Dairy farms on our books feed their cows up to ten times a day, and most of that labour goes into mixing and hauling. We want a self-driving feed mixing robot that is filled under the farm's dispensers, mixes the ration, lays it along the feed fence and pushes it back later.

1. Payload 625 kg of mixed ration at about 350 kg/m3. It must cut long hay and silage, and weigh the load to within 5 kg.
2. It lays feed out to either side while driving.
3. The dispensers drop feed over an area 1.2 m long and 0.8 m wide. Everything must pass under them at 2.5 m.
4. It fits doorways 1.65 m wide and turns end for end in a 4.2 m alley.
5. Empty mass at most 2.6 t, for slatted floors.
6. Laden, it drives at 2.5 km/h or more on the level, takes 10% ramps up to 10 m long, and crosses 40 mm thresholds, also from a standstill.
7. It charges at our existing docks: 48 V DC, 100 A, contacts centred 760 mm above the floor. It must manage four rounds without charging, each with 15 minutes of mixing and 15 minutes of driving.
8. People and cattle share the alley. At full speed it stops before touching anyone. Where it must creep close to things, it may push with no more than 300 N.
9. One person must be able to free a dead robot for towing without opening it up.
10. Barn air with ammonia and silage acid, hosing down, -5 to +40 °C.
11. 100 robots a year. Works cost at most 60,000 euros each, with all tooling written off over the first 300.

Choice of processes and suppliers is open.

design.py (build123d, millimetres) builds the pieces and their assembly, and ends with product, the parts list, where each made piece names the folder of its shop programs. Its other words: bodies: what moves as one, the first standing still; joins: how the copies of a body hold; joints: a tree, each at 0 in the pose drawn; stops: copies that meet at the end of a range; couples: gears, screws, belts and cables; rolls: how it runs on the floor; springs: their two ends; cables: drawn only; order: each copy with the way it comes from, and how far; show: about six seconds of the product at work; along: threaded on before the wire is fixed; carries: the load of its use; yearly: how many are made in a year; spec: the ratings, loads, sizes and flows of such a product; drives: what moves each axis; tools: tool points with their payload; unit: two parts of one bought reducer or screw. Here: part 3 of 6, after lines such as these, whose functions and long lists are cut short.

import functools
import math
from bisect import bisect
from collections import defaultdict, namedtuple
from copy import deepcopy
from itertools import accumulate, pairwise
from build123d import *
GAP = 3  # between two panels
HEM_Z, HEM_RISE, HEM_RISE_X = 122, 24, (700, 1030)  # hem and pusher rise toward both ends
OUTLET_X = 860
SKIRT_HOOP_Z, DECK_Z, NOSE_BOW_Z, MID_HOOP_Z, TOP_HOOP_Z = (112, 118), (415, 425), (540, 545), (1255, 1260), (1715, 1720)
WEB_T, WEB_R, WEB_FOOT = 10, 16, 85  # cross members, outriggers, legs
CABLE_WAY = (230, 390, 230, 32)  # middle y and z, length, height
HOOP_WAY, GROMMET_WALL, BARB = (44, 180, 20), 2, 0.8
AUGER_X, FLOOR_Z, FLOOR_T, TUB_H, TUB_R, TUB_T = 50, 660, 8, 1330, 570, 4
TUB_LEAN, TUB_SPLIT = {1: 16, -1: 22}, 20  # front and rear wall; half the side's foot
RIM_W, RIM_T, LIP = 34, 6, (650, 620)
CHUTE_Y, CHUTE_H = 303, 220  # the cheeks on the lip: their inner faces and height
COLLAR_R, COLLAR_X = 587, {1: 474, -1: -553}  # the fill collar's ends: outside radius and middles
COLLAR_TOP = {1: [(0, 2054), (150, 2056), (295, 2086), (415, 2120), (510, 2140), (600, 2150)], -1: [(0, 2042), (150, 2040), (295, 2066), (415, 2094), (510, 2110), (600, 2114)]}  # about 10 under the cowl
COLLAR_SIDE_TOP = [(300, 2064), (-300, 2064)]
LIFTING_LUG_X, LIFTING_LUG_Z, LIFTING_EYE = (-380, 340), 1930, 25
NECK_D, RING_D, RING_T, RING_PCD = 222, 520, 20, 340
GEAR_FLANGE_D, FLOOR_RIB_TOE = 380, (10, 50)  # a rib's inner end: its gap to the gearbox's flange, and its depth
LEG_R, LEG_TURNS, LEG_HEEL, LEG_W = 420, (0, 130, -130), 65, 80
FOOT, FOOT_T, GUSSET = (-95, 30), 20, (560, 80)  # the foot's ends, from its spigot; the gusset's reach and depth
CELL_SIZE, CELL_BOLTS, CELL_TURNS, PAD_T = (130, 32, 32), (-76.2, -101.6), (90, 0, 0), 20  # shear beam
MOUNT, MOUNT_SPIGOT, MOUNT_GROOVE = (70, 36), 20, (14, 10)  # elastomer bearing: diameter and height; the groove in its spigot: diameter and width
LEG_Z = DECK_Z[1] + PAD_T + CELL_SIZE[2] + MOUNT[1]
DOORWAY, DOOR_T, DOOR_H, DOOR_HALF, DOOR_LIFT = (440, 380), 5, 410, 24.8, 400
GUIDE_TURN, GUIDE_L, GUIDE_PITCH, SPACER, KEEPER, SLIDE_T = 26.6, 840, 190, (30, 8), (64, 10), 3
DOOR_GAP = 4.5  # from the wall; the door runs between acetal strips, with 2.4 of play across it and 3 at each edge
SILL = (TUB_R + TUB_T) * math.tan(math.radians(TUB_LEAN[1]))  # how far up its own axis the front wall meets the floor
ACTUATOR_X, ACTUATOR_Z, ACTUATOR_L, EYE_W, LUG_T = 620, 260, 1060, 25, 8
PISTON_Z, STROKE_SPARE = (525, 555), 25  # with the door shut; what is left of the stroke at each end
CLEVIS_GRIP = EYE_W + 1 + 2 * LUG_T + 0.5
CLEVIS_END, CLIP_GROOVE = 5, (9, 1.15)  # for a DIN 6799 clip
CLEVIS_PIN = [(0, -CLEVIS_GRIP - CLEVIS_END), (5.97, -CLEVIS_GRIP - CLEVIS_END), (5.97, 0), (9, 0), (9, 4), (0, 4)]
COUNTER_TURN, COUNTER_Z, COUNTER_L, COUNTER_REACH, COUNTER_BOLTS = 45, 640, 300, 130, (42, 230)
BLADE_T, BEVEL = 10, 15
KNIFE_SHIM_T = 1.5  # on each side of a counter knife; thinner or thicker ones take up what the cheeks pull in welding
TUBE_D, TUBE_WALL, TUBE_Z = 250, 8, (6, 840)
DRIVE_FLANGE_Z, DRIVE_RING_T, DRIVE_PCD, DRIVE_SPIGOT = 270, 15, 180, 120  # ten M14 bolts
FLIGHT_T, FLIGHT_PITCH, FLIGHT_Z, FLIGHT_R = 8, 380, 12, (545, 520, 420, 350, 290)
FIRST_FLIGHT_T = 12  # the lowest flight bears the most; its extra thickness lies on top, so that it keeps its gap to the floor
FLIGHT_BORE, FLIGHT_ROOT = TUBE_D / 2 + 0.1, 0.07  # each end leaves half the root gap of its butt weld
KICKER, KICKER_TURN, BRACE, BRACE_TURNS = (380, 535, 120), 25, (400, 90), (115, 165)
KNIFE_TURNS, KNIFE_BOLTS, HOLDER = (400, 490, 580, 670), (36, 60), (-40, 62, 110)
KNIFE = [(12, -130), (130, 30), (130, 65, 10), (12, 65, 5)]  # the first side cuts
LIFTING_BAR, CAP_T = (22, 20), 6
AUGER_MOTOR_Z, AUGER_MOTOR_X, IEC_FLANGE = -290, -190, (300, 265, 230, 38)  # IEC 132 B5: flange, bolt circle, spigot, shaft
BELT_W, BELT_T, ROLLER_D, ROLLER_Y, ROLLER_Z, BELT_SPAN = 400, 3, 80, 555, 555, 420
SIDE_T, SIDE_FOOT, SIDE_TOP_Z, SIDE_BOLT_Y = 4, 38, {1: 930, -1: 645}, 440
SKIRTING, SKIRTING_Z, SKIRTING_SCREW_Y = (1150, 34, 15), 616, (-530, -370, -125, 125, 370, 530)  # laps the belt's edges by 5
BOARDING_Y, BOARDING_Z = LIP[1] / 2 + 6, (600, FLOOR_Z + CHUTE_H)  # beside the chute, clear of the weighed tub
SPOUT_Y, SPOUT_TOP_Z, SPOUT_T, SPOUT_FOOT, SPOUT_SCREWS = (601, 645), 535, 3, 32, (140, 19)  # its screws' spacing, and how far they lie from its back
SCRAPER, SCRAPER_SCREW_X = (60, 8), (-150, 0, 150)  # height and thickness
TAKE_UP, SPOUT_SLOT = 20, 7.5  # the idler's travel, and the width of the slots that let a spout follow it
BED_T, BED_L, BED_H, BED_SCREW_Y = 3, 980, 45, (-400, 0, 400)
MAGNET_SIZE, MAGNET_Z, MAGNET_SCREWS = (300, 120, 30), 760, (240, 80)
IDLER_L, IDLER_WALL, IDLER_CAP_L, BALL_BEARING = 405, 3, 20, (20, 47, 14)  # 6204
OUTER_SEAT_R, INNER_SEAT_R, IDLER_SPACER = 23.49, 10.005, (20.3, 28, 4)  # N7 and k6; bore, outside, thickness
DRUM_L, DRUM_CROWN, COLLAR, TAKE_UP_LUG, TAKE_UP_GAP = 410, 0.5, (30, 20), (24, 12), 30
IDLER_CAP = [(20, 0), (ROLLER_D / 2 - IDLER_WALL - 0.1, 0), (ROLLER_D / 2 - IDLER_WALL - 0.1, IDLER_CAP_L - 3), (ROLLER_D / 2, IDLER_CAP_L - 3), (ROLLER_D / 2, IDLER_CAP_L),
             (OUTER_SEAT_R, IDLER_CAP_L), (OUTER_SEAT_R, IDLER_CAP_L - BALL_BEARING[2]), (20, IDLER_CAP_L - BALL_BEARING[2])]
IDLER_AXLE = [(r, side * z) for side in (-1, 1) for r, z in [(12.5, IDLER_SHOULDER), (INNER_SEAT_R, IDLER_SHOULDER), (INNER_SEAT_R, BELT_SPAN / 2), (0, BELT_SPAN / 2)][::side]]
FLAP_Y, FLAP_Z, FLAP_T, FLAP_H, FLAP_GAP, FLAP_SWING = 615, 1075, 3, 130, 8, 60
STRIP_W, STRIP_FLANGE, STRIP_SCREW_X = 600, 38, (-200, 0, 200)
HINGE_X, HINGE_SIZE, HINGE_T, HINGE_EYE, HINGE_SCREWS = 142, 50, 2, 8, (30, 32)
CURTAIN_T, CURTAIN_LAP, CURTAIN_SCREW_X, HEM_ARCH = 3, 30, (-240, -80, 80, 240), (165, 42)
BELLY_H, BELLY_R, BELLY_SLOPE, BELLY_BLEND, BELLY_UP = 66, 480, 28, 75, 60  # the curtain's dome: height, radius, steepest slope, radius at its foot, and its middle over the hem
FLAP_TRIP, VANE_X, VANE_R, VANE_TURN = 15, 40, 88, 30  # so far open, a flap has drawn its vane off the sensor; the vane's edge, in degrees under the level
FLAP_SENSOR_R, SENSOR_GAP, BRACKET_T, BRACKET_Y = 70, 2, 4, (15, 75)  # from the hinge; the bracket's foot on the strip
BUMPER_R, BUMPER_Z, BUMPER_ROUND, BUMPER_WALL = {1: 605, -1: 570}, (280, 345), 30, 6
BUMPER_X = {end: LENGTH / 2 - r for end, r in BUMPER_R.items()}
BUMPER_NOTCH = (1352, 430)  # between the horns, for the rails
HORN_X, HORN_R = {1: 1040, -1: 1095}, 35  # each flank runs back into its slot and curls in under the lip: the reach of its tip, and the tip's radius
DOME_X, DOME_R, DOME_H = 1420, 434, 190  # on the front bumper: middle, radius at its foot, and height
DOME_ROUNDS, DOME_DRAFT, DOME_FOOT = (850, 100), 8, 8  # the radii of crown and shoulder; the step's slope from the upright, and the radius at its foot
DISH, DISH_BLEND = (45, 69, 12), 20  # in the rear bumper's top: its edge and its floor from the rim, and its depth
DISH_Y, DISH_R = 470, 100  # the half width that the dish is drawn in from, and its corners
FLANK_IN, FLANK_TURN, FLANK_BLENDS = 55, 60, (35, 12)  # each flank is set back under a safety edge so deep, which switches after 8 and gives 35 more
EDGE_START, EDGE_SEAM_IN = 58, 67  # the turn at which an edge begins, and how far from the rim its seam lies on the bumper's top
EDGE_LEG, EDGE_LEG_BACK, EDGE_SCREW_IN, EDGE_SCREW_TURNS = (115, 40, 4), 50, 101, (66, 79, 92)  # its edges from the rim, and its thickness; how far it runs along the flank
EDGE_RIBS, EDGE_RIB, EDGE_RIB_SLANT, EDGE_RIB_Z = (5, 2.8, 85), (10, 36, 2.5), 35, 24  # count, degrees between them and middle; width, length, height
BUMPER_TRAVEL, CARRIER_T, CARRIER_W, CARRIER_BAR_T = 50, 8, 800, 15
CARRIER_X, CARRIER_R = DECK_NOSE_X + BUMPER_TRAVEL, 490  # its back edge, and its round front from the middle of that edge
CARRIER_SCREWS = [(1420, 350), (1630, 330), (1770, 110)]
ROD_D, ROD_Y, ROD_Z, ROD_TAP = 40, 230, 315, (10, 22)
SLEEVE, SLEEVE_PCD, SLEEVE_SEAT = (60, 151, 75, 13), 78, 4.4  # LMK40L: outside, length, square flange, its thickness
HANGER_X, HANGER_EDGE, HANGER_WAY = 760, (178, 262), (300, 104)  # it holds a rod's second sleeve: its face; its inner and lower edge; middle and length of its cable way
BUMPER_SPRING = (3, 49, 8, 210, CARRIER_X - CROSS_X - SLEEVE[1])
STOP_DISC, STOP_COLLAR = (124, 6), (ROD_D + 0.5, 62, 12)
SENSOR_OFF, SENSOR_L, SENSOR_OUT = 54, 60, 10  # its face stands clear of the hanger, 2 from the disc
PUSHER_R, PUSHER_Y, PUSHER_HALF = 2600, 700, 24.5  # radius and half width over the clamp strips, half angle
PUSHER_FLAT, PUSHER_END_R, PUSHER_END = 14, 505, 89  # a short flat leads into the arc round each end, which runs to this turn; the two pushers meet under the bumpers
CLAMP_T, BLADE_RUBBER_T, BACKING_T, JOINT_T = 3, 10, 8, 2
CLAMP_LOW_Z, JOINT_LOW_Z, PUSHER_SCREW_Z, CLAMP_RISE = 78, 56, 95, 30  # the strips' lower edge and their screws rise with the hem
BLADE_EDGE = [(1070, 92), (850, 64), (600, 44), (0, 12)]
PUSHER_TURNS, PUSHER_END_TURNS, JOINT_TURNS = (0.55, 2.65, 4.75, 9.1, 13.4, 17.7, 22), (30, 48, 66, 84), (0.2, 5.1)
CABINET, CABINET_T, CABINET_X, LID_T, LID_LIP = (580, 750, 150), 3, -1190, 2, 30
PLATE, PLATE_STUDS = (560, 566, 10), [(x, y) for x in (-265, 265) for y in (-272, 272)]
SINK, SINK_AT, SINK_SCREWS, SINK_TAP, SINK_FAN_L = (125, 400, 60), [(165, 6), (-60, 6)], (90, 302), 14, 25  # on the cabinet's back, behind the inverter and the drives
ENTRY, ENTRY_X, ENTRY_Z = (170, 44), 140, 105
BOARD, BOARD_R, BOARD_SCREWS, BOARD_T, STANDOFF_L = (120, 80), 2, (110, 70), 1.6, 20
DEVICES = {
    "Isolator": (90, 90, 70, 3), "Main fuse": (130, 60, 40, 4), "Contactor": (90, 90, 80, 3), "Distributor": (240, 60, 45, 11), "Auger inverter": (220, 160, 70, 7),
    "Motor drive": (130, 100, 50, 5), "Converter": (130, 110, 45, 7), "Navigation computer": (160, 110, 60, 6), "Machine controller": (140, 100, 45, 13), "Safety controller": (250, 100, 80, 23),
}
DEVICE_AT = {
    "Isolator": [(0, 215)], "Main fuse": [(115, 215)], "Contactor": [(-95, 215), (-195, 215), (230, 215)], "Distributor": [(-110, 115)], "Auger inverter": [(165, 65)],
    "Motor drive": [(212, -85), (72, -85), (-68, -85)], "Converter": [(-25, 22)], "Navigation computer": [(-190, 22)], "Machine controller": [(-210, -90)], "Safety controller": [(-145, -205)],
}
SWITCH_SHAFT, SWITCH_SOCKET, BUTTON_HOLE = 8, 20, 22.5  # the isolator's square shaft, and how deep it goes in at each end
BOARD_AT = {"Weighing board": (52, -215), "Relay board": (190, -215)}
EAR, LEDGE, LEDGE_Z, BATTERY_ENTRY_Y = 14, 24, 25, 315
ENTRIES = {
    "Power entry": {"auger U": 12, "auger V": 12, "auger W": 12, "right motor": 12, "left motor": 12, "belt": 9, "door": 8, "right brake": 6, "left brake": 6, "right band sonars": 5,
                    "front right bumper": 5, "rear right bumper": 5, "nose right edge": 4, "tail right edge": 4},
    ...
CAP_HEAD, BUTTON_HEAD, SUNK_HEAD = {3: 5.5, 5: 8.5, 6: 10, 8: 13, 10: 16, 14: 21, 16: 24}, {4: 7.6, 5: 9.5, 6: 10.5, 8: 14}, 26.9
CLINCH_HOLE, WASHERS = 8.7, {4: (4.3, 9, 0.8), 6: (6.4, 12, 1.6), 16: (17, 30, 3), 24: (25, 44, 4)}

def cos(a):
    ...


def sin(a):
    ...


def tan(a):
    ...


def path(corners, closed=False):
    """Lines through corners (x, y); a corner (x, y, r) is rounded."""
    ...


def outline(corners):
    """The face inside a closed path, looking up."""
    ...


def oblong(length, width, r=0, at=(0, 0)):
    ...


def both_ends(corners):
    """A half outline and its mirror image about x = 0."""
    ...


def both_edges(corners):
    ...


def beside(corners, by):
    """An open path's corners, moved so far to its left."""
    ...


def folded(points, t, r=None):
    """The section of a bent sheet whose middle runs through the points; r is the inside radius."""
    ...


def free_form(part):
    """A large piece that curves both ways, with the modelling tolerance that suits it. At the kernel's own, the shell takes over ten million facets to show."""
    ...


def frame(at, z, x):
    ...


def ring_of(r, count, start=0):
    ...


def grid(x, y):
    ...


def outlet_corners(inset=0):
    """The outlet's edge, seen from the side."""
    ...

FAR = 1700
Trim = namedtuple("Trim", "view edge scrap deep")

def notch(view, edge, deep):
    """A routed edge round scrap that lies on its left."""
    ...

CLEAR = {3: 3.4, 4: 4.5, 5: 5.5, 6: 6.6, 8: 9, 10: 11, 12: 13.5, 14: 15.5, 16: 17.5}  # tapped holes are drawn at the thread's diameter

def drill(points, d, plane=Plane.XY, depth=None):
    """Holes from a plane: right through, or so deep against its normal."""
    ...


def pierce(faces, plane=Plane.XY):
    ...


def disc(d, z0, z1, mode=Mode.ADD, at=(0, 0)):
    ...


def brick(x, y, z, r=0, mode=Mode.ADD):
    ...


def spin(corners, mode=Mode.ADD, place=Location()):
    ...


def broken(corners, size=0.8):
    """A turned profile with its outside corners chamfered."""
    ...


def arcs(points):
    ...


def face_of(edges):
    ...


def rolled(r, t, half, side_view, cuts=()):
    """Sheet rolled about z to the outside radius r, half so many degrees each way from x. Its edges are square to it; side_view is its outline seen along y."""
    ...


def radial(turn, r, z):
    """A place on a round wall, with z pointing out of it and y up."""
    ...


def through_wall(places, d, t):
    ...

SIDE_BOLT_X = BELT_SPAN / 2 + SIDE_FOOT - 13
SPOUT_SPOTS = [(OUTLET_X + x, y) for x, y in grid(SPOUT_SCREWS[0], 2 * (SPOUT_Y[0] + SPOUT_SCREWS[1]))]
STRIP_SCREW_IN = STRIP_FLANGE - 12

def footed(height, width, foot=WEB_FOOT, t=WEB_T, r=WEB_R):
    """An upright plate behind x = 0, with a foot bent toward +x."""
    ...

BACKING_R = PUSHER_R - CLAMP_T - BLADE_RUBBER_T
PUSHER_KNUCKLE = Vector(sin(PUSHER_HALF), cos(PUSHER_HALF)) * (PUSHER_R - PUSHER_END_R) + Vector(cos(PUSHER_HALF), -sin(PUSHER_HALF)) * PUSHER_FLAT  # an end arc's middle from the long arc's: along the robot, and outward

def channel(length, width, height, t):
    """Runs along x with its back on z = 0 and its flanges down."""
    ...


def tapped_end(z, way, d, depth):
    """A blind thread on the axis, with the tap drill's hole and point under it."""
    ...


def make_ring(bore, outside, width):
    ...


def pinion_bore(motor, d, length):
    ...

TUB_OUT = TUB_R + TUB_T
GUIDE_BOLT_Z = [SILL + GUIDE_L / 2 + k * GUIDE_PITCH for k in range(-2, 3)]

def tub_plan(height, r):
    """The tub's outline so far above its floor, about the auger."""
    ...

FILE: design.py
def make_tub_rim():
    with BuildPart() as p:
        extrude(tub_plan(TUB_H, TUB_R + RIM_W), amount=RIM_T)
        pierce([tub_plan(TUB_H, TUB_R)])
    return p.part


RIM_TOP_Z = FLOOR_Z + TUB_H + RIM_T


def collar_end(end):
    """Closes the room between rim and cowl, so that no feed gets over the tub's edge."""
    top = [(x, z - RIM_TOP_Z) for x, z in COLLAR_TOP[end]]
    with BuildPart() as p:
        add(rolled(COLLAR_R, TUB_T, 90, [(-10, 0), (top[-1][0], 0), *top[::-1], (-10, top[0][1])]))
    return p.part


def make_front_collar():
    return collar_end(1)


def make_rear_collar():
    return collar_end(-1)


def make_collar_side():
    top = [(COLLAR_X[1], COLLAR_TOP[1][0][1]), *COLLAR_SIDE_TOP, (COLLAR_X[-1], COLLAR_TOP[-1][0][1])]
    with BuildPart() as p:
        extrude(outline([(COLLAR_X[-1], 0), (COLLAR_X[1], 0), *((x, z - RIM_TOP_Z) for x, z in top)]), amount=TUB_T)
    return p.part


def make_lifting_lug():
    with BuildPart() as p:
        extrude(outline([(0, -70), (62, -14, 20), (62, 32, 25), (0, 32)]), amount=LUG_T)
        drill([(32, 0)], LIFTING_EYE)
    return p.part


def make_chute_cheek():
    """Stands on the lip, against the front wall; x is measured from the auger."""
    foot = TUB_SPLIT + math.sqrt(TUB_OUT ** 2 - CHUTE_Y ** 2) / cos(TUB_LEAN[1])
    with BuildPart() as p:
        extrude(outline([(foot, 0), (LIP[0] - 20, 0), (LIP[0], 20), (LIP[0], CHUTE_H, 20), (foot + CHUTE_H * tan(TUB_LEAN[1]), CHUTE_H)]), amount=TUB_T)
    return p.part


def make_gearbox_ring():
    with BuildPart() as p:
        disc(RING_D, 0, RING_T)
        drill([(0, 0)], NECK_D + 1)
        drill(ring_of(RING_PCD / 2, 10, 18), 14)
    return p.part


LEG_H, LEG_BACK_R = FLOOR_Z - FLOOR_T - LEG_Z - FOOT_T, LEG_R - LEG_HEEL


def make_tub_leg():
    with BuildPart() as p:
        extrude(Plane.YZ * oblong(LEG_W, LEG_H, 0, (0, -LEG_H / 2)), amount=WEB_T)
    return p.part


def foot_blank():
    with BuildPart() as p:
        brick(FOOT, (-LEG_W / 2, LEG_W / 2), (-FOOT_T / 2, FOOT_T / 2), 8)
        drill([(0, 0)], MOUNT_SPIGOT + 0.5)
    return p.part


FOOT_SCREW = Plane((0, LEG_W / 2, 0), x_dir=(1, 0, 0), z_dir=(0, 1, 0))


def make_tub_foot():
    """A screw from its edge reaches into the spigot's groove, so that it can't lift off."""
    with BuildPart() as p:
        add(foot_blank())
        drill([(0, 0)], 8, FOOT_SCREW, LEG_W / 2)
    return p.part


def make_floor_rib():
    """It laps under the gearbox ring and is welded along the lap, which takes the auger's thrust and sway to the leg."""
    toe, depth = GEAR_FLANGE_D / 2 + FLOOR_RIB_TOE[0], FLOOR_RIB_TOE[1]
    with BuildPart() as p:
        extrude(outline([(RING_D / 2, 0), (RING_D / 2, -RING_T), (toe, -RING_T), (toe, -depth), (LEG_R + FOOT[0] + 5, -LEG_H), (LEG_BACK_R, -LEG_H), (LEG_BACK_R, 0)]), amount=WEB_T / 2, both=True)
    return p.part


def make_leg_gusset():
    """Carries the floor from the leg out to the wall."""
    with BuildPart() as p:
        extrude(outline([(LEG_BACK_R + WEB_T, 0), (LEG_BACK_R + WEB_T, -GUSSET[1]), (GUSSET[0], -15), (GUSSET[0], 0)]), amount=WEB_T / 2, both=True)
    return p.part


def make_load_cell():
    length, width, height = CELL_SIZE
    with BuildPart() as p:
        brick((13.4 - length, 13.4), (-width / 2, width / 2), (0, height))
        for y in (width / 2, 4 - width / 2):  # the gauges' pockets
            drill([(-38, height / 2)], 22, Plane.XZ.offset(y), 4)
        drill([(0, 0)], 12)
        drill([(x, 0) for x in CELL_BOLTS], 13)
    return p.part


def make_cell_mount():
    """Its rubber takes up the tub's spread and the chassis' twist, so that the cell gets a plumb load."""
    (d, height), r, (groove, width) = MOUNT, MOUNT_SPIGOT / 2, MOUNT_GROOVE
    spigot = [(r, 0), (r, (FOOT_T - width) / 2), (groove / 2, (FOOT_T - width) / 2), (groove / 2, (FOOT_T + width) / 2), (r, (FOOT_T + width) / 2), (r, FOOT_T - 2), (r - 4, FOOT_T + 5), (0, FOOT_T + 5)]
    with BuildPart() as p:
        spin([(0, -20), (6, -20), (6, 0), (12, 0), (12, 3), (d / 2, 3), (d / 2, 9), (d / 2 - 3, 9), (d / 2 - 3, height - 6), (d / 2, height - 6), (d / 2, height), *((x, height + z) for x, z in spigot)])
    return p.part


def make_oil_tank():
    with BuildPart() as p:
        spin([(0, -30), (8, -30), (8, 0), (30, 0, 4), (30, 290, 8), (14, 300), (14, 320), (0, 320)])
    return p.part


# ---------------------------------------------------------------- door
DOOR_R = TUB_OUT + DOOR_GAP + DOOR_T


def make_door():
    slope = tan(TUB_LEAN[1])
    with BuildPart() as p:
        add(rolled(DOOR_R, DOOR_T, DOOR_HALF, [(0, 0), (TUB_OUT + 20, (TUB_OUT + 20) * slope), (TUB_OUT + 20, SILL + DOOR_H), (0, SILL + DOOR_H)]))
    return p.part


def guide_bar(face, t):
    with BuildPart() as p:
        extrude(face, amount=t)
        drill([(0, z - GUIDE_BOLT_Z[2]) for z in GUIDE_BOLT_Z], CLEAR[8])
    return p.part


def make_guide_spacer():
    """Its hook stops the door at the top."""
    x, y, stop = SPACER[0] / 2, GUIDE_L / 2, DOOR_H + DOOR_LIFT - GUIDE_L / 2
    return guide_bar(outline([(-x, -y, 4), (x, -y, 4), (x, y, 4), (-KEEPER[0] / 2, y, 4), (-KEEPER[0] / 2, stop, 2), (-x, stop)]), SPACER[1])


def make_door_keeper():
    return guide_bar(oblong(KEEPER[0], GUIDE_L, 4), KEEPER[1])


def make_door_slide():
    return guide_bar(oblong(KEEPER[0], GUIDE_L, 4), SLIDE_T)


def actuator_lug(wall_r):
    foot = math.sqrt(wall_r ** 2 - (EYE_W / 2 + 0.5) ** 2) - ACTUATOR_X
    with BuildPart() as p:
        extrude(outline([(foot, -42), (20, -16, 14), (20, 16, 14), (foot, 42)]), amount=LUG_T)
        drill([(0, 0)], 12.25)
    return p.part


def make_door_lug():
    return actuator_lug(DOOR_R)


def make_wall_lug():
    return actuator_lug(TUB_OUT)


def make_clevis_pin():
    with BuildPart() as p:
        spin(broken(CLEVIS_PIN))
        d, width = CLIP_GROOVE
        spin([(d / 2, -CLEVIS_GRIP), (d / 2, -CLEVIS_GRIP - width), (d, -CLEVIS_GRIP - width), (d, -CLEVIS_GRIP)], Mode.SUBTRACT)
    return p.part


def eye(z, way):
    extrude(Plane.XZ * outline([(-14, z + way * 45), (-14, z - way * 14, 13), (14, z - way * 14, 13), (14, z + way * 45)]), amount=EYE_W / 2, both=True)
    drill([(0, z)], 12.05, Plane.XZ)


def make_actuator_case():
    top, low, high = ACTUATOR_L - 45, PISTON_Z[0] - STROKE_SPARE, PISTON_Z[1] + DOOR_LIFT + STROKE_SPARE
    with BuildPart() as p:
        disc(52, low - 30, top)
        brick((-32, 32), (-36, 110), (top - 65, top), 20)
        disc(62, top - 200, top - 65, at=(0, 76))
        eye(ACTUATOR_L, -1)
        spin([(0, low - 30), (14.05, low - 30), (14.05, low), (21.05, low), (21.05, high), (0, high)], Mode.SUBTRACT)
    return p.part


def make_actuator_rod():
    with BuildPart() as p:
        disc(28, 40, PISTON_Z[0])
        disc(42, *PISTON_Z)
        eye(0, 1)
    return p.part


def blade(corners):
    """A plate whose first side is ground to an edge from both faces."""
    extrude(outline(corners), amount=BLADE_T)
    a, b = (Vector(c[0], c[1]) for c in corners[:2])
    inward = Vector(0, 0, 1).cross((b - a).normalized())
    run, middle = BLADE_T / tan(BEVEL), BLADE_T / 2
    wedge = outline([(0, middle), (run, middle + BLADE_T), (-1, middle + BLADE_T), (-1, middle - BLADE_T), (run, middle - BLADE_T)])
    extrude(Plane(a, x_dir=inward, z_dir=inward.cross(Vector(0, 0, 1))) * wedge, amount=600, both=True, mode=Mode.SUBTRACT)


COUNTER_KNIFE = [(-10, COUNTER_L / 2), (-COUNTER_REACH, 60 - COUNTER_L / 2), (-COUNTER_REACH + 20, -COUNTER_L / 2, 10), (COUNTER_BOLTS[0] + 28, -COUNTER_L / 2, 10), (COUNTER_BOLTS[0] + 28, COUNTER_L / 2, 10)]
COUNTER_SPOTS = [(COUNTER_BOLTS[0], side * COUNTER_BOLTS[1] / 2) for side in (-1, 1)]


def make_counter_knife():
    with BuildPart() as p:
        blade(COUNTER_KNIFE)
        drill(COUNTER_SPOTS, CLEAR[12])
    return p.part


def make_knife_cheek():
    with BuildPart() as p:
        extrude(outline(both_edges([(0, COUNTER_L / 2 + 15), (COUNTER_BOLTS[0] + 28, COUNTER_L / 2 - 5, 15)])), amount=LUG_T)
        drill(COUNTER_SPOTS, CLEAR[12])
    return p.part


def make_knife_shim():
    with BuildPart() as p:
        brick((COUNTER_BOLTS[0] - 36, COUNTER_BOLTS[0] + 28), (5 - COUNTER_L / 2, COUNTER_L / 2 - 5), (0, KNIFE_SHIM_T), 12)
        drill(COUNTER_SPOTS, CLEAR[12])
    return p.part


# ================================================================ auger and its drive
LEAD = FLIGHT_PITCH / (2 * math.pi)


def flight_half(r):
    """Half the flight's upright thickness at a radius."""
    return FLIGHT_T / 2 * math.hypot(1, LEAD / r)


def first_flight_top(r):
    """How far the first flight's top lies over the screw surface that all flights share."""
    return flight_half(r) * (2 * FIRST_FLIGHT_T / FLIGHT_T - 1)


def flight_band(bore, rim, under_side, top_side, start=0, sweep_angle=180):
    """A screw surface between two heights, each given by the radius."""
    radii = [bore + (rim - bore) * (k / 6) ** 1.6 for k in range(7)]
    low, high = ([(r, 0, side(r)) for r in radii] for side in (under_side, top_side))
    section = Face(Wire([Edge.make_spline(low), Edge.make_line(low[-1], high[-1]), Edge.make_spline(high[::-1]), Edge.make_line(high[0], low[0])]))
    band = Solid.sweep(section, Wire([Edge.make_helix(FLIGHT_PITCH, FLIGHT_PITCH * sweep_angle / 360, bore)]), is_frenet=True)
    return Pos(0, 0, FLIGHT_PITCH * start / 360) * Rot(0, 0, start) * band


def flight(k):
    """Half a turn; its rim falls from one radius to the next."""
    r0, r1 = FLIGHT_R[k:k + 2]
    rim = [(r0, FLIGHT_ROOT), (0, (r0 + r1) / 2), (-r1, FLIGHT_ROOT)]
    with BuildPart() as p:
        add(flight_band(FLIGHT_BORE, r0 + 20, lambda r: -flight_half(r), flight_half if k else first_flight_top))
        extrude(face_of([*arcs(rim), *path([rim[2], rim[0]]).edges()]), amount=FLIGHT_PITCH, both=True, mode=Mode.INTERSECT)
    return free_form(p.part)


def make_first_flight():
    return flight(0)


def make_second_flight():
    return flight(1)


def make_third_flight():
    return flight(2)


def make_top_flight():
    return flight(3)


SKIRT_Z, CORE_Z = (TUBE_Z[0], DRIVE_FLANGE_Z), (DRIVE_FLANGE_Z + DRIVE_RING_T, TUBE_Z[1])


def auger_pipe(z):
    with BuildPart() as p:
        disc(TUBE_D, *z)
        disc(TUBE_D - 2 * TUBE_WALL, *z, Mode.SUBTRACT)
    return p.part


def make_auger_skirt():
    return auger_pipe(SKIRT_Z)


def make_auger_tube():
    return auger_pipe(CORE_Z)


def make_drive_ring():
    """Butt welded between the two pipes, so that no fit depends on their bores."""
    with BuildPart() as p:
        disc(TUBE_D, 0, DRIVE_RING_T)
        drill([(0, 0)], DRIVE_SPIGOT + 0.5)
        drill(ring_of(DRIVE_PCD / 2, 10, 18), CLEAR[14])
    return p.part


def make_lifting_bar():
    width, height = LIFTING_BAR
    with BuildPart() as p:
        disc(TUBE_D - 2 * TUBE_WALL - 0.2, -height, 0)
        brick((-TUBE_D, TUBE_D), (-width / 2, width / 2), (-height, 0), mode=Mode.INTERSECT)
        drill([(0, 0)], 10)
    return p.part


def make_auger_cap():
    with BuildPart() as p:
        disc(TUBE_D + 1.5, 0, CAP_T)
        drill([(0, 0)], CLEAR[10])
    return p.part

def make_kicker():
    """Stands on the first flight and throws the feed out of the doorway."""
    r0, r1, height = KICKER
    with BuildPart() as p:
        extrude(outline([(r0, 0), (r1, 0), (r1, height, 20), (r1 - 60, height, 20)]), amount=FLIGHT_T)
    return p.part


def make_flight_brace():
    with BuildPart() as p:
        extrude(outline([(TUBE_D / 2, 0), (TUBE_D / 2, -BRACE[1]), (BRACE[0], -12), (BRACE[0], 0)]), amount=FLIGHT_T)
    return p.part


KNIFE_SPOTS = [(KNIFE_BOLTS[0], side * KNIFE_BOLTS[1] / 2) for side in (-1, 1)]


def make_knife_holder():
    with BuildPart() as p:
        brick(HOLDER[:2], (-HOLDER[2] / 2, HOLDER[2] / 2), (-WEB_T, 0), 8)
        drill(KNIFE_SPOTS, CLEAR[12])
    return p.part


def make_knife():
    with BuildPart() as p:
        blade(KNIFE)
        with Locations(Plane.XY.offset(BLADE_T)), Locations(*KNIFE_SPOTS):
            CounterSinkHole(CLEAR[12] / 2, SUNK_HEAD / 2, counter_sink_angle=90)
    return p.part


AUGER_MOTOR = frame((AUGER_MOTOR_X, 0, AUGER_MOTOR_Z), (-1, 0, 0), (0, 0, 1))
AUGER_MOTOR_SIZE, AUGER_MOTOR_SHAFT = (240, 420), (IEC_FLANGE[3], 80)
AUGER_PINION = (60, -AUGER_MOTOR_X - 45.5)
AUGER_MOTOR_BOLTS = ring_of(IEC_FLANGE[1] / 2, 4, 45)
GEAR_TOP, GEAR_FLANGE_T = -FLOOR_T - RING_T, 20
NECK_BEARING, NECK_BEARING_Z, NECK_SEAL, NECK_END = (90, 160, 32), (20, 185), (90, 160, 15), 238  # 30218


def make_auger_gearbox():
    low, foot = GEAR_TOP - GEAR_FLANGE_T, AUGER_MOTOR_Z - 110
    with BuildPart() as p:
        spin([(0, foot), (100, foot), (115, foot + 15), (115, -180), (137, -180), (145, -172), (145, low), (GEAR_FLANGE_D / 2, low), (GEAR_FLANGE_D / 2, GEAR_TOP), (NECK_D / 2, GEAR_TOP), (NECK_D / 2, 2), (95, 25), (95, NECK_END), (0, NECK_END)])
        spin([(0, 0), (IEC_FLANGE[0] / 2, 0), (IEC_FLANGE[0] / 2, -20), (105, -20), (90, -130), (0, -130)], place=AUGER_MOTOR)
        seat_r, (z0, z1) = NECK_BEARING[1] / 2, NECK_BEARING_Z
        spin([(0, AUGER_MOTOR_Z - 35), (46, AUGER_MOTOR_Z - 35), (46, -160), (122, -160), (122, -70), (46, -70), (46, z0), (seat_r, z0), (seat_r, z0 + NECK_BEARING[2]), (seat_r - 10, z0 + NECK_BEARING[2]),
              (seat_r - 10, z1), (seat_r, z1), (seat_r, NECK_END), (0, NECK_END)], Mode.SUBTRACT)
        pinion_bore(AUGER_MOTOR, *AUGER_PINION)
        drill([(0, 0)], IEC_FLANGE[2], Plane(AUGER_MOTOR), 4)
        drill(AUGER_MOTOR_BOLTS, 12, Plane(AUGER_MOTOR), 20)
        drill(ring_of(RING_PCD / 2, 10, 18), CLEAR[14], Plane.XY.offset(GEAR_TOP), GEAR_FLANGE_T)
    return p.part


def make_auger_shaft():
    """The gearbox's output: planet carrier, shaft and flange."""
    r, flange = NECK_BEARING[0] / 2 - 0.03, NECK_D / 2 - 1
    with BuildPart() as p:
        spin([(0, AUGER_MOTOR_Z - 30), (r, AUGER_MOTOR_Z - 30), (r, -159.9), (120, -159.9), (120, -70.1), (r, -70.1), (r, NECK_END + 4), (flange, NECK_END + 4), (flange, DRIVE_FLANGE_Z),
              (DRIVE_SPIGOT / 2, DRIVE_FLANGE_Z), (DRIVE_SPIGOT / 2, DRIVE_FLANGE_Z + 8), (0, DRIVE_FLANGE_Z + 8)])
        drill(ring_of(DRIVE_PCD / 2, 10, 18), 14, Plane.XY.offset(DRIVE_FLANGE_Z), DRIVE_FLANGE_Z - NECK_END)
    return p.part


# ================================================================ cross belt and outlets
BED_TOP_Z = ROLLER_Z + ROLLER_D / 2
BED_SCREW_Z = BED_TOP_Z - BED_H + 16
SIDE_HALF = FLAP_Y - FLAP_T - CURTAIN_T
DRUM_FLATS = (20, 14)


def flatted(d, across):
    with BuildSketch() as s:
        Circle(d / 2)
        Rectangle(d, across, mode=Mode.INTERSECT)
    return s.face()


def belt_side(end):
    """x points away from the belt; the drum's flats lie in the far end, the idler's slot in the near one."""
    low, wall = DECK_Z[1], Plane.YZ
    with BuildPart() as p:
        footed(SIDE_TOP_Z[end] - low, 2 * SIDE_HALF, SIDE_FOOT, SIDE_T, SIDE_T + 1)
        pierce([Pos(end * ROLLER_Y, ROLLER_Z - low) * flatted(DRUM_FLATS[0] + 0.3, DRUM_FLATS[1] + 0.3), oblong(TAKE_UP + 10, CLEAR[10], 5, (-end * ROLLER_Y, ROLLER_Z - low))], wall)
        drill([(y, BED_SCREW_Z - low) for y in BED_SCREW_Y] + [(y, SKIRTING_Z - low) for y in SKIRTING_SCREW_Y], CLEAR[6], wall)
        drill([(SIDE_BOLT_X - BELT_SPAN / 2 - SIDE_T, y) for y in (-SIDE_BOLT_Y, SIDE_BOLT_Y)], CLEAR[8])
        if end > 0:
            drill([(y, MAGNET_Z - low + z) for y, z in grid(*MAGNET_SCREWS)], CLEAR[8], wall)
    return p.part


def make_belt_wall():
    return belt_side(1)


def make_belt_side():
    return belt_side(-1)


def make_side_board():
    """Raises the belt's side beside the chute. It is screwed on, so that the belt still draws out from under the tub."""
    with BuildPart() as p:
        brick((BOARDING_Y, SIDE_HALF), BOARDING_Z, (-SIDE_T / 2, SIDE_T / 2), 8)
        drill([(y, SKIRTING_Z) for y in SKIRTING_SCREW_Y if y > BOARDING_Y], CLEAR[6])
    return p.part


def make_skirting():
    with BuildPart() as p:
        extrude(oblong(*SKIRTING[:2], 6), amount=SKIRTING[2])
        drill([(y, 0) for y in SKIRTING_SCREW_Y], CLEAR[6])
    return p.part


SCRAPER_SCREW_Z = SPOUT_TOP_Z - SCRAPER[0] + 15


def make_spout():
    """Bridges the belt's end to the outlet's sill. The origin lies on the floor under the belt's middle."""
    back, low, high = SPOUT_Y[0] + SPOUT_T / 2, DECK_Z[1] + SPOUT_T / 2, SPOUT_TOP_Z - SPOUT_T / 2
    with BuildPart() as p:
        extrude(Plane.YZ * folded([(SPOUT_Y[0] + SPOUT_FOOT, low), (back, low), (back, high), (SPOUT_Y[1], high)], SPOUT_T), amount=BELT_SPAN / 2 - 1, both=True)
        drill([(x - OUTLET_X, y) for x, y in SPOUT_SPOTS if y > 0], CLINCH_HOLE, Plane.XY.offset(DECK_Z[1] + SPOUT_T), SPOUT_T)
        drill([(x, SCRAPER_SCREW_Z) for x in SCRAPER_SCREW_X], CLEAR[6], Plane.XZ.offset(-SPOUT_Y[0]))
    return p.part


def make_scraper():
    """Its upper edge lies on the belt, under the roller's nose."""
    with BuildPart() as p:
        brick((1 - BELT_SPAN / 2, BELT_SPAN / 2 - 1), (SPOUT_TOP_Z - SCRAPER[0], SPOUT_TOP_Z), (0, SCRAPER[1]))
        drill([(x, SCRAPER_SCREW_Z) for x in SCRAPER_SCREW_X], CLEAR[6])
    return p.part


def make_belt_bed():
    with BuildPart() as p:
        channel(BED_L, BELT_SPAN, BED_H, BED_T)
        drill([(x, BED_SCREW_Z - BED_TOP_Z) for x in BED_SCREW_Y], CLINCH_HOLE, Plane.XZ)
    return p.part


def make_belt():
    with BuildPart() as p:
        with BuildSketch(Plane.YZ):
            SlotCenterToCenter(2 * ROLLER_Y, ROLLER_D + 2 * BELT_T)
            SlotCenterToCenter(2 * ROLLER_Y, ROLLER_D, mode=Mode.SUBTRACT)
        extrude(amount=BELT_W / 2, both=True)
    return p.part


def make_drum():
    """Crowned, so that the belt tracks both ways."""
    half = DRUM_L / 2
    with BuildPart() as p:
        spin(both_edges([(DRUM_FLATS[0] / 2 + 0.05, half), (ROLLER_D / 2 - DRUM_CROWN, half, 2), (ROLLER_D / 2, half / 2)]))
        disc(64.5, 29.9 - half, half - 29.9, Mode.SUBTRACT)
    return p.part


def make_drum_stator():
    with BuildPart() as p:
        disc(DRUM_FLATS[0], -BELT_SPAN / 2, BELT_SPAN / 2)
        disc(64, 30 - DRUM_L / 2, DRUM_L / 2 - 30)
        extrude(flatted(*DRUM_FLATS), amount=BELT_SPAN / 2 + 14, both=True)
    return p.part


def make_idler_tube():
    half = IDLER_L / 2
    with BuildPart() as p:
        disc(ROLLER_D, -half, half)
        drill([(0, 0)], ROLLER_D - 2 * IDLER_WALL)
    return p.part


def make_idler_cap():
    with BuildPart() as p:
        spin(broken(IDLER_CAP))
    return p.part


def make_idler_axle():
    with BuildPart() as p:
        spin(broken(IDLER_AXLE))
        for way in (-1, 1):
            tapped_end(way * BELT_SPAN / 2, way, *ROD_TAP)
    return p.part


def make_idler_spacer():
    return make_ring(*IDLER_SPACER)


def make_take_up_collar():
    """A jack screw pushes on its rim, to tension and track the belt before the axle's bolt is tightened."""
    return make_ring(CLEAR[10], *COLLAR)


def make_take_up_lug():
    with BuildPart() as p:
        extrude(oblong(TAKE_UP_LUG[0], TAKE_UP_LUG[0]), amount=-TAKE_UP_LUG[1])
        drill([(0, 0)], 8)
    return p.part


def make_magnet():
    with BuildPart() as p:
        extrude(oblong(*MAGNET_SIZE[:2], 8), amount=-MAGNET_SIZE[2])
        drill(grid(*MAGNET_SCREWS), 8, depth=16)
    return p.part


# The outlet's pieces have their origin on the seam between strip and flap; y is up and z out of the shell.
FLAP_EDGE = [(x - OUTLET_X, z - FLAP_Z, r) for x, z, r in outlet_corners(FLAP_GAP)]
HEM_Y, LAP_Y = FLAP_EDGE[0][1], CURTAIN_LAP / 2 - FLAP_H
HINGE_AXIS_Z = HINGE_EYE / 2
CURTAIN_SPOTS = [(x, LAP_Y) for x in CURTAIN_SCREW_X]


def hinge_spots(side):
    return [(end * HINGE_X + u * HINGE_SCREWS[0] / 2, side * HINGE_SCREWS[1] / 2) for end in (-1, 1) for u in (-1, 1)]


def make_flap_strip():
    top = MID_HOOP_Z[0] - FLAP_Z
    with BuildPart() as p:
        extrude(Plane.YZ * folded([(GAP / 2, -FLAP_T / 2), (top - FLAP_T / 2, -FLAP_T / 2), (top - FLAP_T / 2, -STRIP_FLANGE)], FLAP_T), amount=STRIP_W / 2, both=True)
        drill(hinge_spots(1), CLEAR[5])
        drill([(x, -STRIP_SCREW_IN) for x in STRIP_SCREW_X], CLEAR[5], Plane.XZ)
    return p.part


def make_flap():
    with BuildPart() as p:
        extrude(outline(FLAP_EDGE), amount=-FLAP_T)
        brick((-FAR, FAR), (-FLAP_H, -GAP / 2), (-FLAP_T, 0), mode=Mode.INTERSECT)
        drill(hinge_spots(-1), CLEAR[5])
        drill(CURTAIN_SPOTS, 5)
    return p.part


def behind_flap(r, turn):
    """A place so far from the hinge's axis and so many degrees under the level, as the flap's y and z."""
    return -r * sin(turn), HINGE_AXIS_Z - r * cos(turn)


FLAP_SENSOR_AT, BRACKET_X = behind_flap(FLAP_SENSOR_R, VANE_TURN + FLAP_TRIP), VANE_X + FLAP_T + SENSOR_GAP + SENSOR_OUT


def make_flap_vane():
    """Stands on the flap's back, and covers the sensor while the flap hangs or feed nudges it."""
    reach = HINGE_AXIS_Z + FLAP_T
    foot = [(-reach / tan(VANE_TURN), -FLAP_T), (-math.sqrt(VANE_R ** 2 - reach ** 2), -FLAP_T)]
    rim = [foot[1], behind_flap(VANE_R, 2 * VANE_TURN), behind_flap(VANE_R, VANE_TURN)]
    with BuildPart() as p:
        extrude(Plane.YZ * face_of([*path([rim[2], *foot]).edges(), *arcs(rim)]), amount=FLAP_T)
    return p.part


def make_sensor_bracket():
    """Stands on the strip's back, and reaches down behind the flap."""
    (y, z), (low, high), r = FLAP_SENSOR_AT, BRACKET_Y, 16
    with BuildPart() as p:
        extrude(Plane.YZ * outline([(high, -FLAP_T), (low, -FLAP_T), (y - r, z + r, 14), (y - r, z - r, 14), (low, z - r, 30)]), amount=BRACKET_T)
        drill([FLAP_SENSOR_AT], 12.5, Plane.YZ)
    return p.part


def make_hinge_leaf(fixed):
    """A 50 x 50 butt hinge: the fixed leaf has the outer knuckles and the pin."""
    half, side = HINGE_SIZE / 2, 1 if fixed else -1
    with BuildPart() as p:
        brick((-half, half), sorted((side * (HINGE_EYE / 2 + 0.5), side * half)), (0, HINGE_T))
        for x0, x1 in ((-half, -half / 2), (half / 2, half)) if fixed else ((0.2 - half / 2, half / 2 - 0.2),):
            brick((x0, x1), sorted((0, side * half / 2)), (0, HINGE_T))
            with Locations(((x0 + x1) / 2, 0, HINGE_AXIS_Z)):
                Cylinder(HINGE_EYE / 2 - 0.1, x1 - x0, rotation=(0, 90, 0))
        with Locations((0, 0, HINGE_AXIS_Z)):
            Cylinder(1.8 if fixed else 1.85, HINGE_SIZE, rotation=(0, 90, 0), mode=Mode.ADD if fixed else Mode.SUBTRACT)
        drill([(u * HINGE_SCREWS[0] / 2, side * HINGE_SCREWS[1] / 2) for u in (-1, 1)], CLEAR[5])
    return p.part


def curtain_body(depth):
    """The curtain swells into a dome over the belt's end; at its own thickness this is the shape of the forming tool."""
    crown, reach = BELLY_R * tan(BELLY_SLOPE / 2), 650
    side = beside([(0, BELLY_H), (crown, BELLY_H, BELLY_R), (crown + BELLY_H / tan(BELLY_SLOPE), 0, BELLY_BLEND), (reach, 0)], -depth)
    with BuildPart() as p:
        spin([*side, (reach, -60), (0, -60)], place=Pos(0, HEM_Y + BELLY_UP, -FLAP_T) * Rot(0, 0, -90))
    return p.part


def curtain_trims():
    (w0, _, r), (w1, y1, _), top = *FLAP_EDGE[:2], CURTAIN_LAP - FLAP_H + 10
    side = [(w0 + (w1 - w0) * (top - HEM_Y) / (y1 - HEM_Y), top), (w0, HEM_Y, r), (w0 - 90, HEM_Y), (w0 - 90, HEM_Y - 10)]
    (half, height), deep = HEM_ARCH, (-BELLY_H, BELLY_H)
    arch = both_ends([(half + 6, HEM_Y - 10), (half - 30, HEM_Y + height, 60)])
    left = [(-c[0], *c[1:]) for c in side]
    return [Trim(Plane.XY, side[:3], [*side, (w0 + 40, HEM_Y - 10), (w0 + 40, top)], deep),
            Trim(Plane.XY, left[2::-1], [*left, (-w0 - 40, HEM_Y - 10), (-w0 - 40, top)], deep), notch(Plane.XY, arch, deep)]


def make_curtain():
    with BuildPart() as p:
        add(curtain_body(0))
        brick((-360, 360), (HEM_Y, CURTAIN_LAP - FLAP_H), (-30, BELLY_H), mode=Mode.INTERSECT)
        add(curtain_body(CURTAIN_T), mode=Mode.SUBTRACT)
        pierce([outline(t.scrap) for t in curtain_trims()])
        drill(CURTAIN_SPOTS, CLEAR[5])
    return free_form(p.part)


def make_curtain_strip():
    with BuildPart() as p:
        extrude(oblong(2 * CURTAIN_SCREW_X[-1] + 60, CURTAIN_LAP - 4, 3), amount=JOINT_T)
        drill([(x, 0) for x in CURTAIN_SCREW_X], CLEAR[5])
    return p.part


# ================================================================ bumpers and pusher
def round_fronted(r, corners):
    """A half disc, whose flanks run on backward through the corners."""
    return face_of([*path(both_edges([(0, r), *corners])).edges(), *arcs([(0, -r), (r, 0), (0, r)])])


def horned(end, within=0, inset=0):
    """A bumper's plan with its rim so far set back. The flanks curl in to two round horns; the origin is the middle of the round front."""
    r, back = BUMPER_R[end] - within - inset, HORN_X[end] - BUMPER_X[end] + within + inset
    notch, half = BUMPER_NOTCH[0] - BUMPER_X[end] + inset, BUMPER_NOTCH[1] + inset
    return round_fronted(r, [(back, r, r - BUMPER_NOTCH[1] - HORN_R), (back, half, HORN_R - inset), (notch, half, 15 + inset)])


def bumper_plan(end, inset):
    r, apex = BUMPER_R[end] - inset, inset / sin(FLANK_TURN)
    with BuildSketch() as s:
        add(horned(end, 0, inset))
        add(outline(both_edges([(apex, 0), (apex + FAR * cos(FLANK_TURN), FAR * sin(FLANK_TURN)), (-FAR, FAR)])), mode=Mode.SUBTRACT)
        add(horned(end, FLANK_IN, inset))
        for at, blend in ((r, FLANK_BLENDS[0] - inset), (r - FLANK_IN, FLANK_BLENDS[1] + inset)):
            fillet([v for v in s.vertices() if abs(math.hypot(v.X, v.Y) - at) < 0.1 and abs(math.degrees(math.atan2(abs(v.Y), v.X)) - FLANK_TURN) < 2], blend)
    return s.face()


def dish_plan(inset):
    back, half = BUMPER_NOTCH[0] - BUMPER_X[-1] + inset, DISH_Y - inset
    with BuildSketch() as s:
        Circle(BUMPER_R[-1] - inset)
        add(outline(both_edges([(back, half), (FAR, half)])), mode=Mode.INTERSECT)
        fillet([v for v in s.vertices() if abs(v.Y) > 1], DISH_R - inset)
    return s.face()


def dome_side(inset):
    """Half the dome's section over the bumper's top: a flat crown, a full shoulder and a steep step."""
    crown, shoulder = DOME_ROUNDS
    with BuildSketch() as s:
        with Locations((0, DOME_H - crown)):
            Circle(crown - inset)
        foot = DOME_R - inset / cos(DOME_DRAFT)
        add(outline([(0, -20), (foot + 20 * tan(DOME_DRAFT), -20), (foot - 2 * DOME_H * tan(DOME_DRAFT), 2 * DOME_H), (0, 2 * DOME_H)]), mode=Mode.INTERSECT)
        fillet([v for v in s.vertices() if v.X > 1 and v.Y > 0], shoulder - inset)
    return s.face()


@functools.cache
def bumper_body(end, inset):
    """A bumper's outside, or the room so far inside it. The origin lies under the middle of its round front."""
    thick, edge = BUMPER_Z[1] - BUMPER_Z[0], BUMPER_ROUND - inset
    with BuildPart() as p:
        extrude(Pos(0, 0, inset) * bumper_plan(end, inset), amount=thick - 2 * inset)
        fillet(p.edges().group_by(Axis.Z)[0] + p.edges().group_by(Axis.Z)[-1], edge)
        if end > 0:
            middle = DOME_X - BUMPER_X[end]
            with BuildPart() as dome:
                revolve(Pos(middle, 0, thick) * Rot(0, 0, 180) * (Plane.XZ * dome_side(inset)), Axis((middle, 0, 0), (0, 0, 1)))
                back = Plane((middle + 5, 0, thick), z_dir=(cos(4), 0, -sin(4))).offset(inset)
                split(bisect_by=back)
                fillet(dome.edges().filter_by(lambda e: abs(back.to_local_coords(e @ 0.5).Z) < 0.01 and (e @ 0.5).Z > thick - 19), 16 - inset)
            level = [e for e in p.edges() if all(abs((e @ f).Z - thick + inset) < 0.01 for f in (0, 0.5, 1))]
            fillet([e for e in level if (e @ 0.5).X > middle and math.hypot((e @ 0.5).X - middle, (e @ 0.5).Y) < DOME_R + 3], DOME_FOOT + inset)
        else:
            rim, floor, depth = DISH
            shift = inset * math.tan(math.atan2(depth, floor - rim) / 2)
            loft([Pos(0, 0, thick - inset - down) * dish_plan(by - shift) for by, down in ((rim, 0), (floor, depth))], ruled=True, mode=Mode.SUBTRACT)
            within = dish_plan((rim + BUMPER_ROUND) / 2)
            for down, blend in ((0, DISH_BLEND - inset), (depth, DISH_BLEND + inset)):
                fillet([e for e in p.edges() if all(abs((e @ f).Z - thick + inset + down) < 0.01 for f in (0, 0.5, 1)) and within.is_inside(((e @ 0.5).X, (e @ 0.5).Y, 0))], blend)
    return p.part


CARRIER_SPOTS = {end: [(x - BUMPER_X[end], side * y) for x, y in CARRIER_SCREWS for side in (-1, 1)] for end in BUMPER_R}
EDGE_SPOTS = {end: [((r - EDGE_SCREW_IN) * cos(turn), side * (r - EDGE_SCREW_IN) * sin(turn)) for turn in EDGE_SCREW_TURNS for side in (-1, 1)] for end, r in BUMPER_R.items()}
INSERT_SPOTS = {end: CARRIER_SPOTS[end] + EDGE_SPOTS[end] for end in BUMPER_R}


def bumper(end):
    with BuildPart() as p:
        add(bumper_body(end, 0))
        add(bumper_body(end, BUMPER_WALL), mode=Mode.SUBTRACT)
        drill(INSERT_SPOTS[end], 7, Plane.XY.offset(BUMPER_WALL + 1), BUMPER_WALL + 2)
    return free_form(p.part)


def make_front_bumper():
    return bumper(1)


def make_rear_bumper():
    return bumper(-1)


def make_safety_edge(end, side):
    """A hollow rubber switch profile round a bumper's horn, for the blows from the side that can't move its rods. Its leg is screwed on from below; the origin is the bumper's."""
    r, thick, (inner, outer, leg) = BUMPER_R[end], BUMPER_Z[1] - BUMPER_Z[0], EDGE_LEG
    (count, pitch, middle), (width, length, height) = EDGE_RIBS, EDGE_RIB
    seam, back = r - EDGE_SEAM_IN, HORN_X[end] - BUMPER_X[end] + EDGE_SEAM_IN
    with BuildPart() as p:
        extrude(horned(end), amount=thick)
        fillet(p.edges().group_by(Axis.Z)[0] + p.edges().group_by(Axis.Z)[-1], BUMPER_ROUND)
        pierce([round_fronted(seam, [(back, seam, seam - BUMPER_NOTCH[1] - HORN_R)])])
        extrude(round_fronted(r - outer, [(-EDGE_LEG_BACK, r - outer, 10)]) - round_fronted(r - inner, [(-FAR, r - inner)]), amount=-leg)
        clear = CARRIER_W / 2 + 5
        extrude(outline([(clear / tan(EDGE_START), clear), (FAR * cos(EDGE_START), FAR * sin(EDGE_START)), (-FAR, FAR), (-FAR, clear)]), amount=2 * thick, both=True, mode=Mode.INTERSECT)
        add(bumper_body(end, 0), mode=Mode.SUBTRACT)
        if end > 0:
            with BuildPart():
                extrude([radial(middle + (k - (count - 1) / 2) * pitch, r - BUMPER_ROUND, EDGE_RIB_Z) * Rot(0, 0, EDGE_RIB_SLANT) * oblong(width, length, 4) for k in range(count)], amount=thick)
                with Locations((0, 0, BUMPER_ROUND)):
                    Torus(r - BUMPER_ROUND, BUMPER_ROUND + height, mode=Mode.INTERSECT)
        drill(EDGE_SPOTS[end], CLEAR[6])
        if side < 0:
            mirror(about=Plane.XZ, mode=Mode.REPLACE)
    return free_form(p.part)


def make_bumper_carrier():
    """The origin lies in the middle of its back edge, on the bumper's underside."""
    with BuildPart() as p:
        disc(2 * CARRIER_R, -CARRIER_T, 0)
        brick((0, FAR), (-CARRIER_W / 2, CARRIER_W / 2), (-CARRIER_T, 0), mode=Mode.INTERSECT)
        pierce([oblong(240, 440, 70, (240, 0))])
        drill([(x - CARRIER_X, side * y) for x, y in CARRIER_SCREWS for side in (-1, 1)], CLEAR[6])
    return p.part


def make_carrier_bar():
    """Welded along the carrier's back; it takes the rods' ends, and the moment of a foot on the bumper."""
    with BuildPart() as p:
        brick((-CARRIER_W / 2, CARRIER_W / 2), (0, BUMPER_Z[1] - BUMPER_Z[0]), (0, CARRIER_BAR_T))
        drill([(y, ROD_Z - BUMPER_Z[0]) for y in (-ROD_Y, ROD_Y)], CLEAR[ROD_TAP[0]])
    return p.part


ROD_L = CARRIER_X - HANGER_X + WEB_T + STOP_COLLAR[2]
ROD = [(0, 0), (ROD_D / 2, 0), (ROD_D / 2, ROD_L), (0, ROD_L)]


def make_bumper_rod():
    with BuildPart() as p:
        spin(broken(ROD))
        tapped_end(0, -1, *ROD_TAP)
        tapped_end(ROD_L, 1, *ROD_TAP)
    return p.part


def make_ball_sleeve():
    with BuildPart() as p:
        disc(SLEEVE[0], 0, SLEEVE[1])
        extrude(oblong(SLEEVE[2], SLEEVE[2], 11), amount=SLEEVE[3])
        drill([(0, 0)], ROD_D + 0.04)
        drill(ring_of(SLEEVE_PCD / 2, 4, 45), CLEAR[8])
        drill(ring_of(SLEEVE_PCD / 2, 4, 45), 14, Plane.XY.offset(SLEEVE[3]), SLEEVE[3] - SLEEVE_SEAT)
    return p.part


def make_stop_disc():
    with BuildPart() as p:
        disc(STOP_DISC[0], 0, STOP_DISC[1])
        drill([(0, 0)], CLEAR[ROD_TAP[0]])
    return p.part


def make_stop_collar():
    return make_ring(*STOP_COLLAR)


def make_bumper_spring():
    wire, outside, _, _, fitted = BUMPER_SPRING
    return make_ring(outside - 2 * wire, outside, fitted)


def risen(low, by):
    """An edge of the pusher that rises with the hem, from its end to its middle."""
    return [(HEM_RISE_X[1], low + by), (HEM_RISE_X[0], low)]


def pusher_screws(hand, r):
    """The screws' places on one half of a pusher, on its face of that radius; the long arc's middle is the origin."""
    (x0, x1), knuckle = HEM_RISE_X, Pos(PUSHER_KNUCKLE.Y, hand * PUSHER_KNUCKLE.X)
    along = [radial(hand * turn, r, PUSHER_SCREW_Z + CLAMP_RISE * min(max((PUSHER_R * sin(turn) - x0) / (x1 - x0), 0), 1)) for turn in PUSHER_TURNS]
    return along + [knuckle * radial(hand * turn, r - PUSHER_R + PUSHER_END_R, PUSHER_SCREW_Z + CLAMP_RISE) for turn in PUSHER_END_TURNS]


def pusher_strip(r, t, turns, low, d):
    """A strip of the pusher, rolled about z; low is its lower edge, from the end to the middle. The origin lies under the middle of the robot's side."""
    middle, half, top = sum(turns) / 2, (turns[1] - turns[0]) / 2, risen(SKIRT_HOOP_Z[1], HEM_RISE)
    scraps = [Solid.extrude(Plane.YZ * outline(both_ends([(FAR, z), (FAR, edge[0][1]), *edge])), (r + 1, 0, 0)) for edge, z in ((low, -10), (top, 210))]
    with BuildPart(mode=Mode.PRIVATE) as strip:
        add(Rot(0, 0, middle) * rolled(r, t, half, [(0, 0), (r + 1, 0), (r + 1, 200), (0, 200)], [Rot(0, 0, -middle) * scrap for scrap in scraps]))
        for hand in (-1, 1):
            if hand * PUSHER_HALF in turns:
                knuckle, small = Pos(PUSHER_KNUCKLE.Y, hand * PUSHER_KNUCKLE.X), r - PUSHER_R + PUSHER_END_R
                section = knuckle * Rot(0, 0, hand * PUSHER_HALF) * (Plane.XZ * outline([(small - t, low[0][1]), (small, low[0][1]), (small, top[0][1]), (small - t, top[0][1])]))
                extrude(section, amount=PUSHER_FLAT, dir=(sin(PUSHER_HALF), -hand * cos(PUSHER_HALF), 0))
                revolve(section, Axis(knuckle.position, (0, 0, hand)), PUSHER_END - PUSHER_HALF)
            through_wall(pusher_screws(hand, r), d, t)
    with BuildPart() as p:
        add(Pos(-PUSHER_R, 0) * strip.part)
    return p.part


CLAMP_EDGE = risen(CLAMP_LOW_Z, CLAMP_RISE)


def make_pusher_backing():
    return pusher_strip(BACKING_R, BACKING_T, (-PUSHER_HALF, PUSHER_HALF), CLAMP_EDGE, 8)


def pusher_clamp(hand):
    return pusher_strip(PUSHER_R, CLAMP_T, sorted((hand * 0.1, hand * PUSHER_HALF)), CLAMP_EDGE, CLEAR[8])


def make_right_hand_clamp():
    return pusher_clamp(1)


def make_left_hand_clamp():
    return pusher_clamp(-1)


def make_pusher_joint():
    return pusher_strip(PUSHER_R + JOINT_T, JOINT_T, JOINT_TURNS, risen(JOINT_LOW_Z, CLAMP_RISE), CLEAR[8])


def make_pusher_blade():
    return pusher_strip(PUSHER_R - CLAMP_T, BLADE_RUBBER_T, (-PUSHER_HALF, PUSHER_HALF), BLADE_EDGE, 10.5)


# ================================================================ electrics
def device_screws(name):
    width, height = DEVICES[name][:2]
    return grid(width - EAR, height - 16) if width > 200 else [(-(width - EAR) / 2, 0), ((width - EAR) / 2, 0)]


def terminal_spot(name, k):
    width, height, _, count = DEVICES[name]
    return (width - 2 * EAR) * ((k + 0.5) / count - 0.5), (LEDGE - height) / 2


def square_socket(z0, z1):
    extrude(Plane.XY.offset(z0) * oblong(SWITCH_SHAFT + 0.2, SWITCH_SHAFT + 0.2), amount=z1 - z0, mode=Mode.SUBTRACT)


def make_device(name):
    """A case on two ears, with a row of terminals on the ledge along its foot."""
    width, height, depth, count = DEVICES[name]
    with BuildPart() as p:
        extrude(oblong(width, height, 3), amount=4)
        brick((EAR - width / 2, width / 2 - EAR), (-height / 2, height / 2), (0, LEDGE_Z - 6))
        brick((EAR - width / 2, width / 2 - EAR), (LEDGE - height / 2 + 4, height / 2), (0, depth), 4)
        for k in range(count):
            disc(min(16, (width - 2 * EAR) / count - 2), 0, LEDGE_Z, at=terminal_spot(name, k))
        if name == "Isolator":
            square_socket(depth - SWITCH_SOCKET, depth)
        drill(device_screws(name), CLEAR[5])
    return p.part


def entry_spots(name):
    """Where each cable passes along an entry plate."""
    sizes = list(ENTRIES[name].values())
    gap = (ENTRY[0] - 10 - sum(sizes)) / len(sizes)
    return {cable: 5 - ENTRY[0] / 2 + sum(sizes[:k]) + gap * (k + 0.5) + d / 2 for k, (cable, d) in enumerate(ENTRIES[name].items())}


def barbed_plug(length, width, r, t, flange, thick):
    """Snaps into a window of a plate that lies t deep under z = 0."""
    extrude(oblong(length + 2 * flange, width + 2 * flange, r + flange), amount=thick)
    extrude(oblong(length, width, r), amount=-t)
    extrude(Plane.XY.offset(-t) * oblong(length + 2 * BARB, width + 2 * BARB, r + BARB), amount=-2)


def grommet(length, width, r, t):
    with BuildPart() as p:
        barbed_plug(length, width, r, t, 4, GROMMET_WALL)
        pierce([oblong(length - 2 * GROMMET_WALL, width - 2 * GROMMET_WALL, r - GROMMET_WALL)])
    return p.part


def make_web_grommet():
    return grommet(*CABLE_WAY[2:], 12, WEB_T)


def make_hanger_grommet():
    return grommet(HANGER_WAY[1], CABLE_WAY[3], 12, WEB_T)


def make_hoop_grommet():
    return grommet(*HOOP_WAY, MID_HOOP_Z[1] - MID_HOOP_Z[0])


def make_entry(name):
    with BuildPart() as p:
        barbed_plug(*ENTRY, 6, CABINET_T, 6, 4)
        for cable, x in entry_spots(name).items():
            drill([(x, 0)], ENTRIES[name][cable] + 0.5)
    return p.part


# The cabinet's origin is the middle of its back wall, inside; y is up and z looks out through the lid.
INSIDE = (CABINET[0] / 2 - CABINET_T, CABINET[1] / 2 - CABINET_T, CABINET[2] - CABINET_T)
ENTRY_PLACES = {
    "Power entry": frame((ENTRY_X, -INSIDE[1], ENTRY_Z), (0, 1, 0), (1, 0, 0)), "Signal entry": frame((-ENTRY_X, -INSIDE[1], ENTRY_Z), (0, 1, 0), (1, 0, 0)),
    "Top entry": frame((0, INSIDE[1], ENTRY_Z), (0, -1, 0), (1, 0, 0)), "Battery entry": Pos(0, BATTERY_ENTRY_Y),
}
DEVICE_SPOTS = [(x + u, y + v) for name, places in DEVICE_AT.items() for x, y in places for u, v in device_screws(name)]

STANDOFF_SPOTS = [(x + u, y + v) for x, y in BOARD_AT.values() for u, v in grid(*BOARD_SCREWS)]
SINK_SPOTS = [(x + u, y + v) for x, y in SINK_AT for u, v in grid(*SINK_SCREWS)]
SWITCH_SHAFT_Z = PLATE[2] + DEVICES["Isolator"][2] - SWITCH_SOCKET
LID_SCREW_Z, LID_H = INSIDE[2] - 16, CABINET[1] - 1
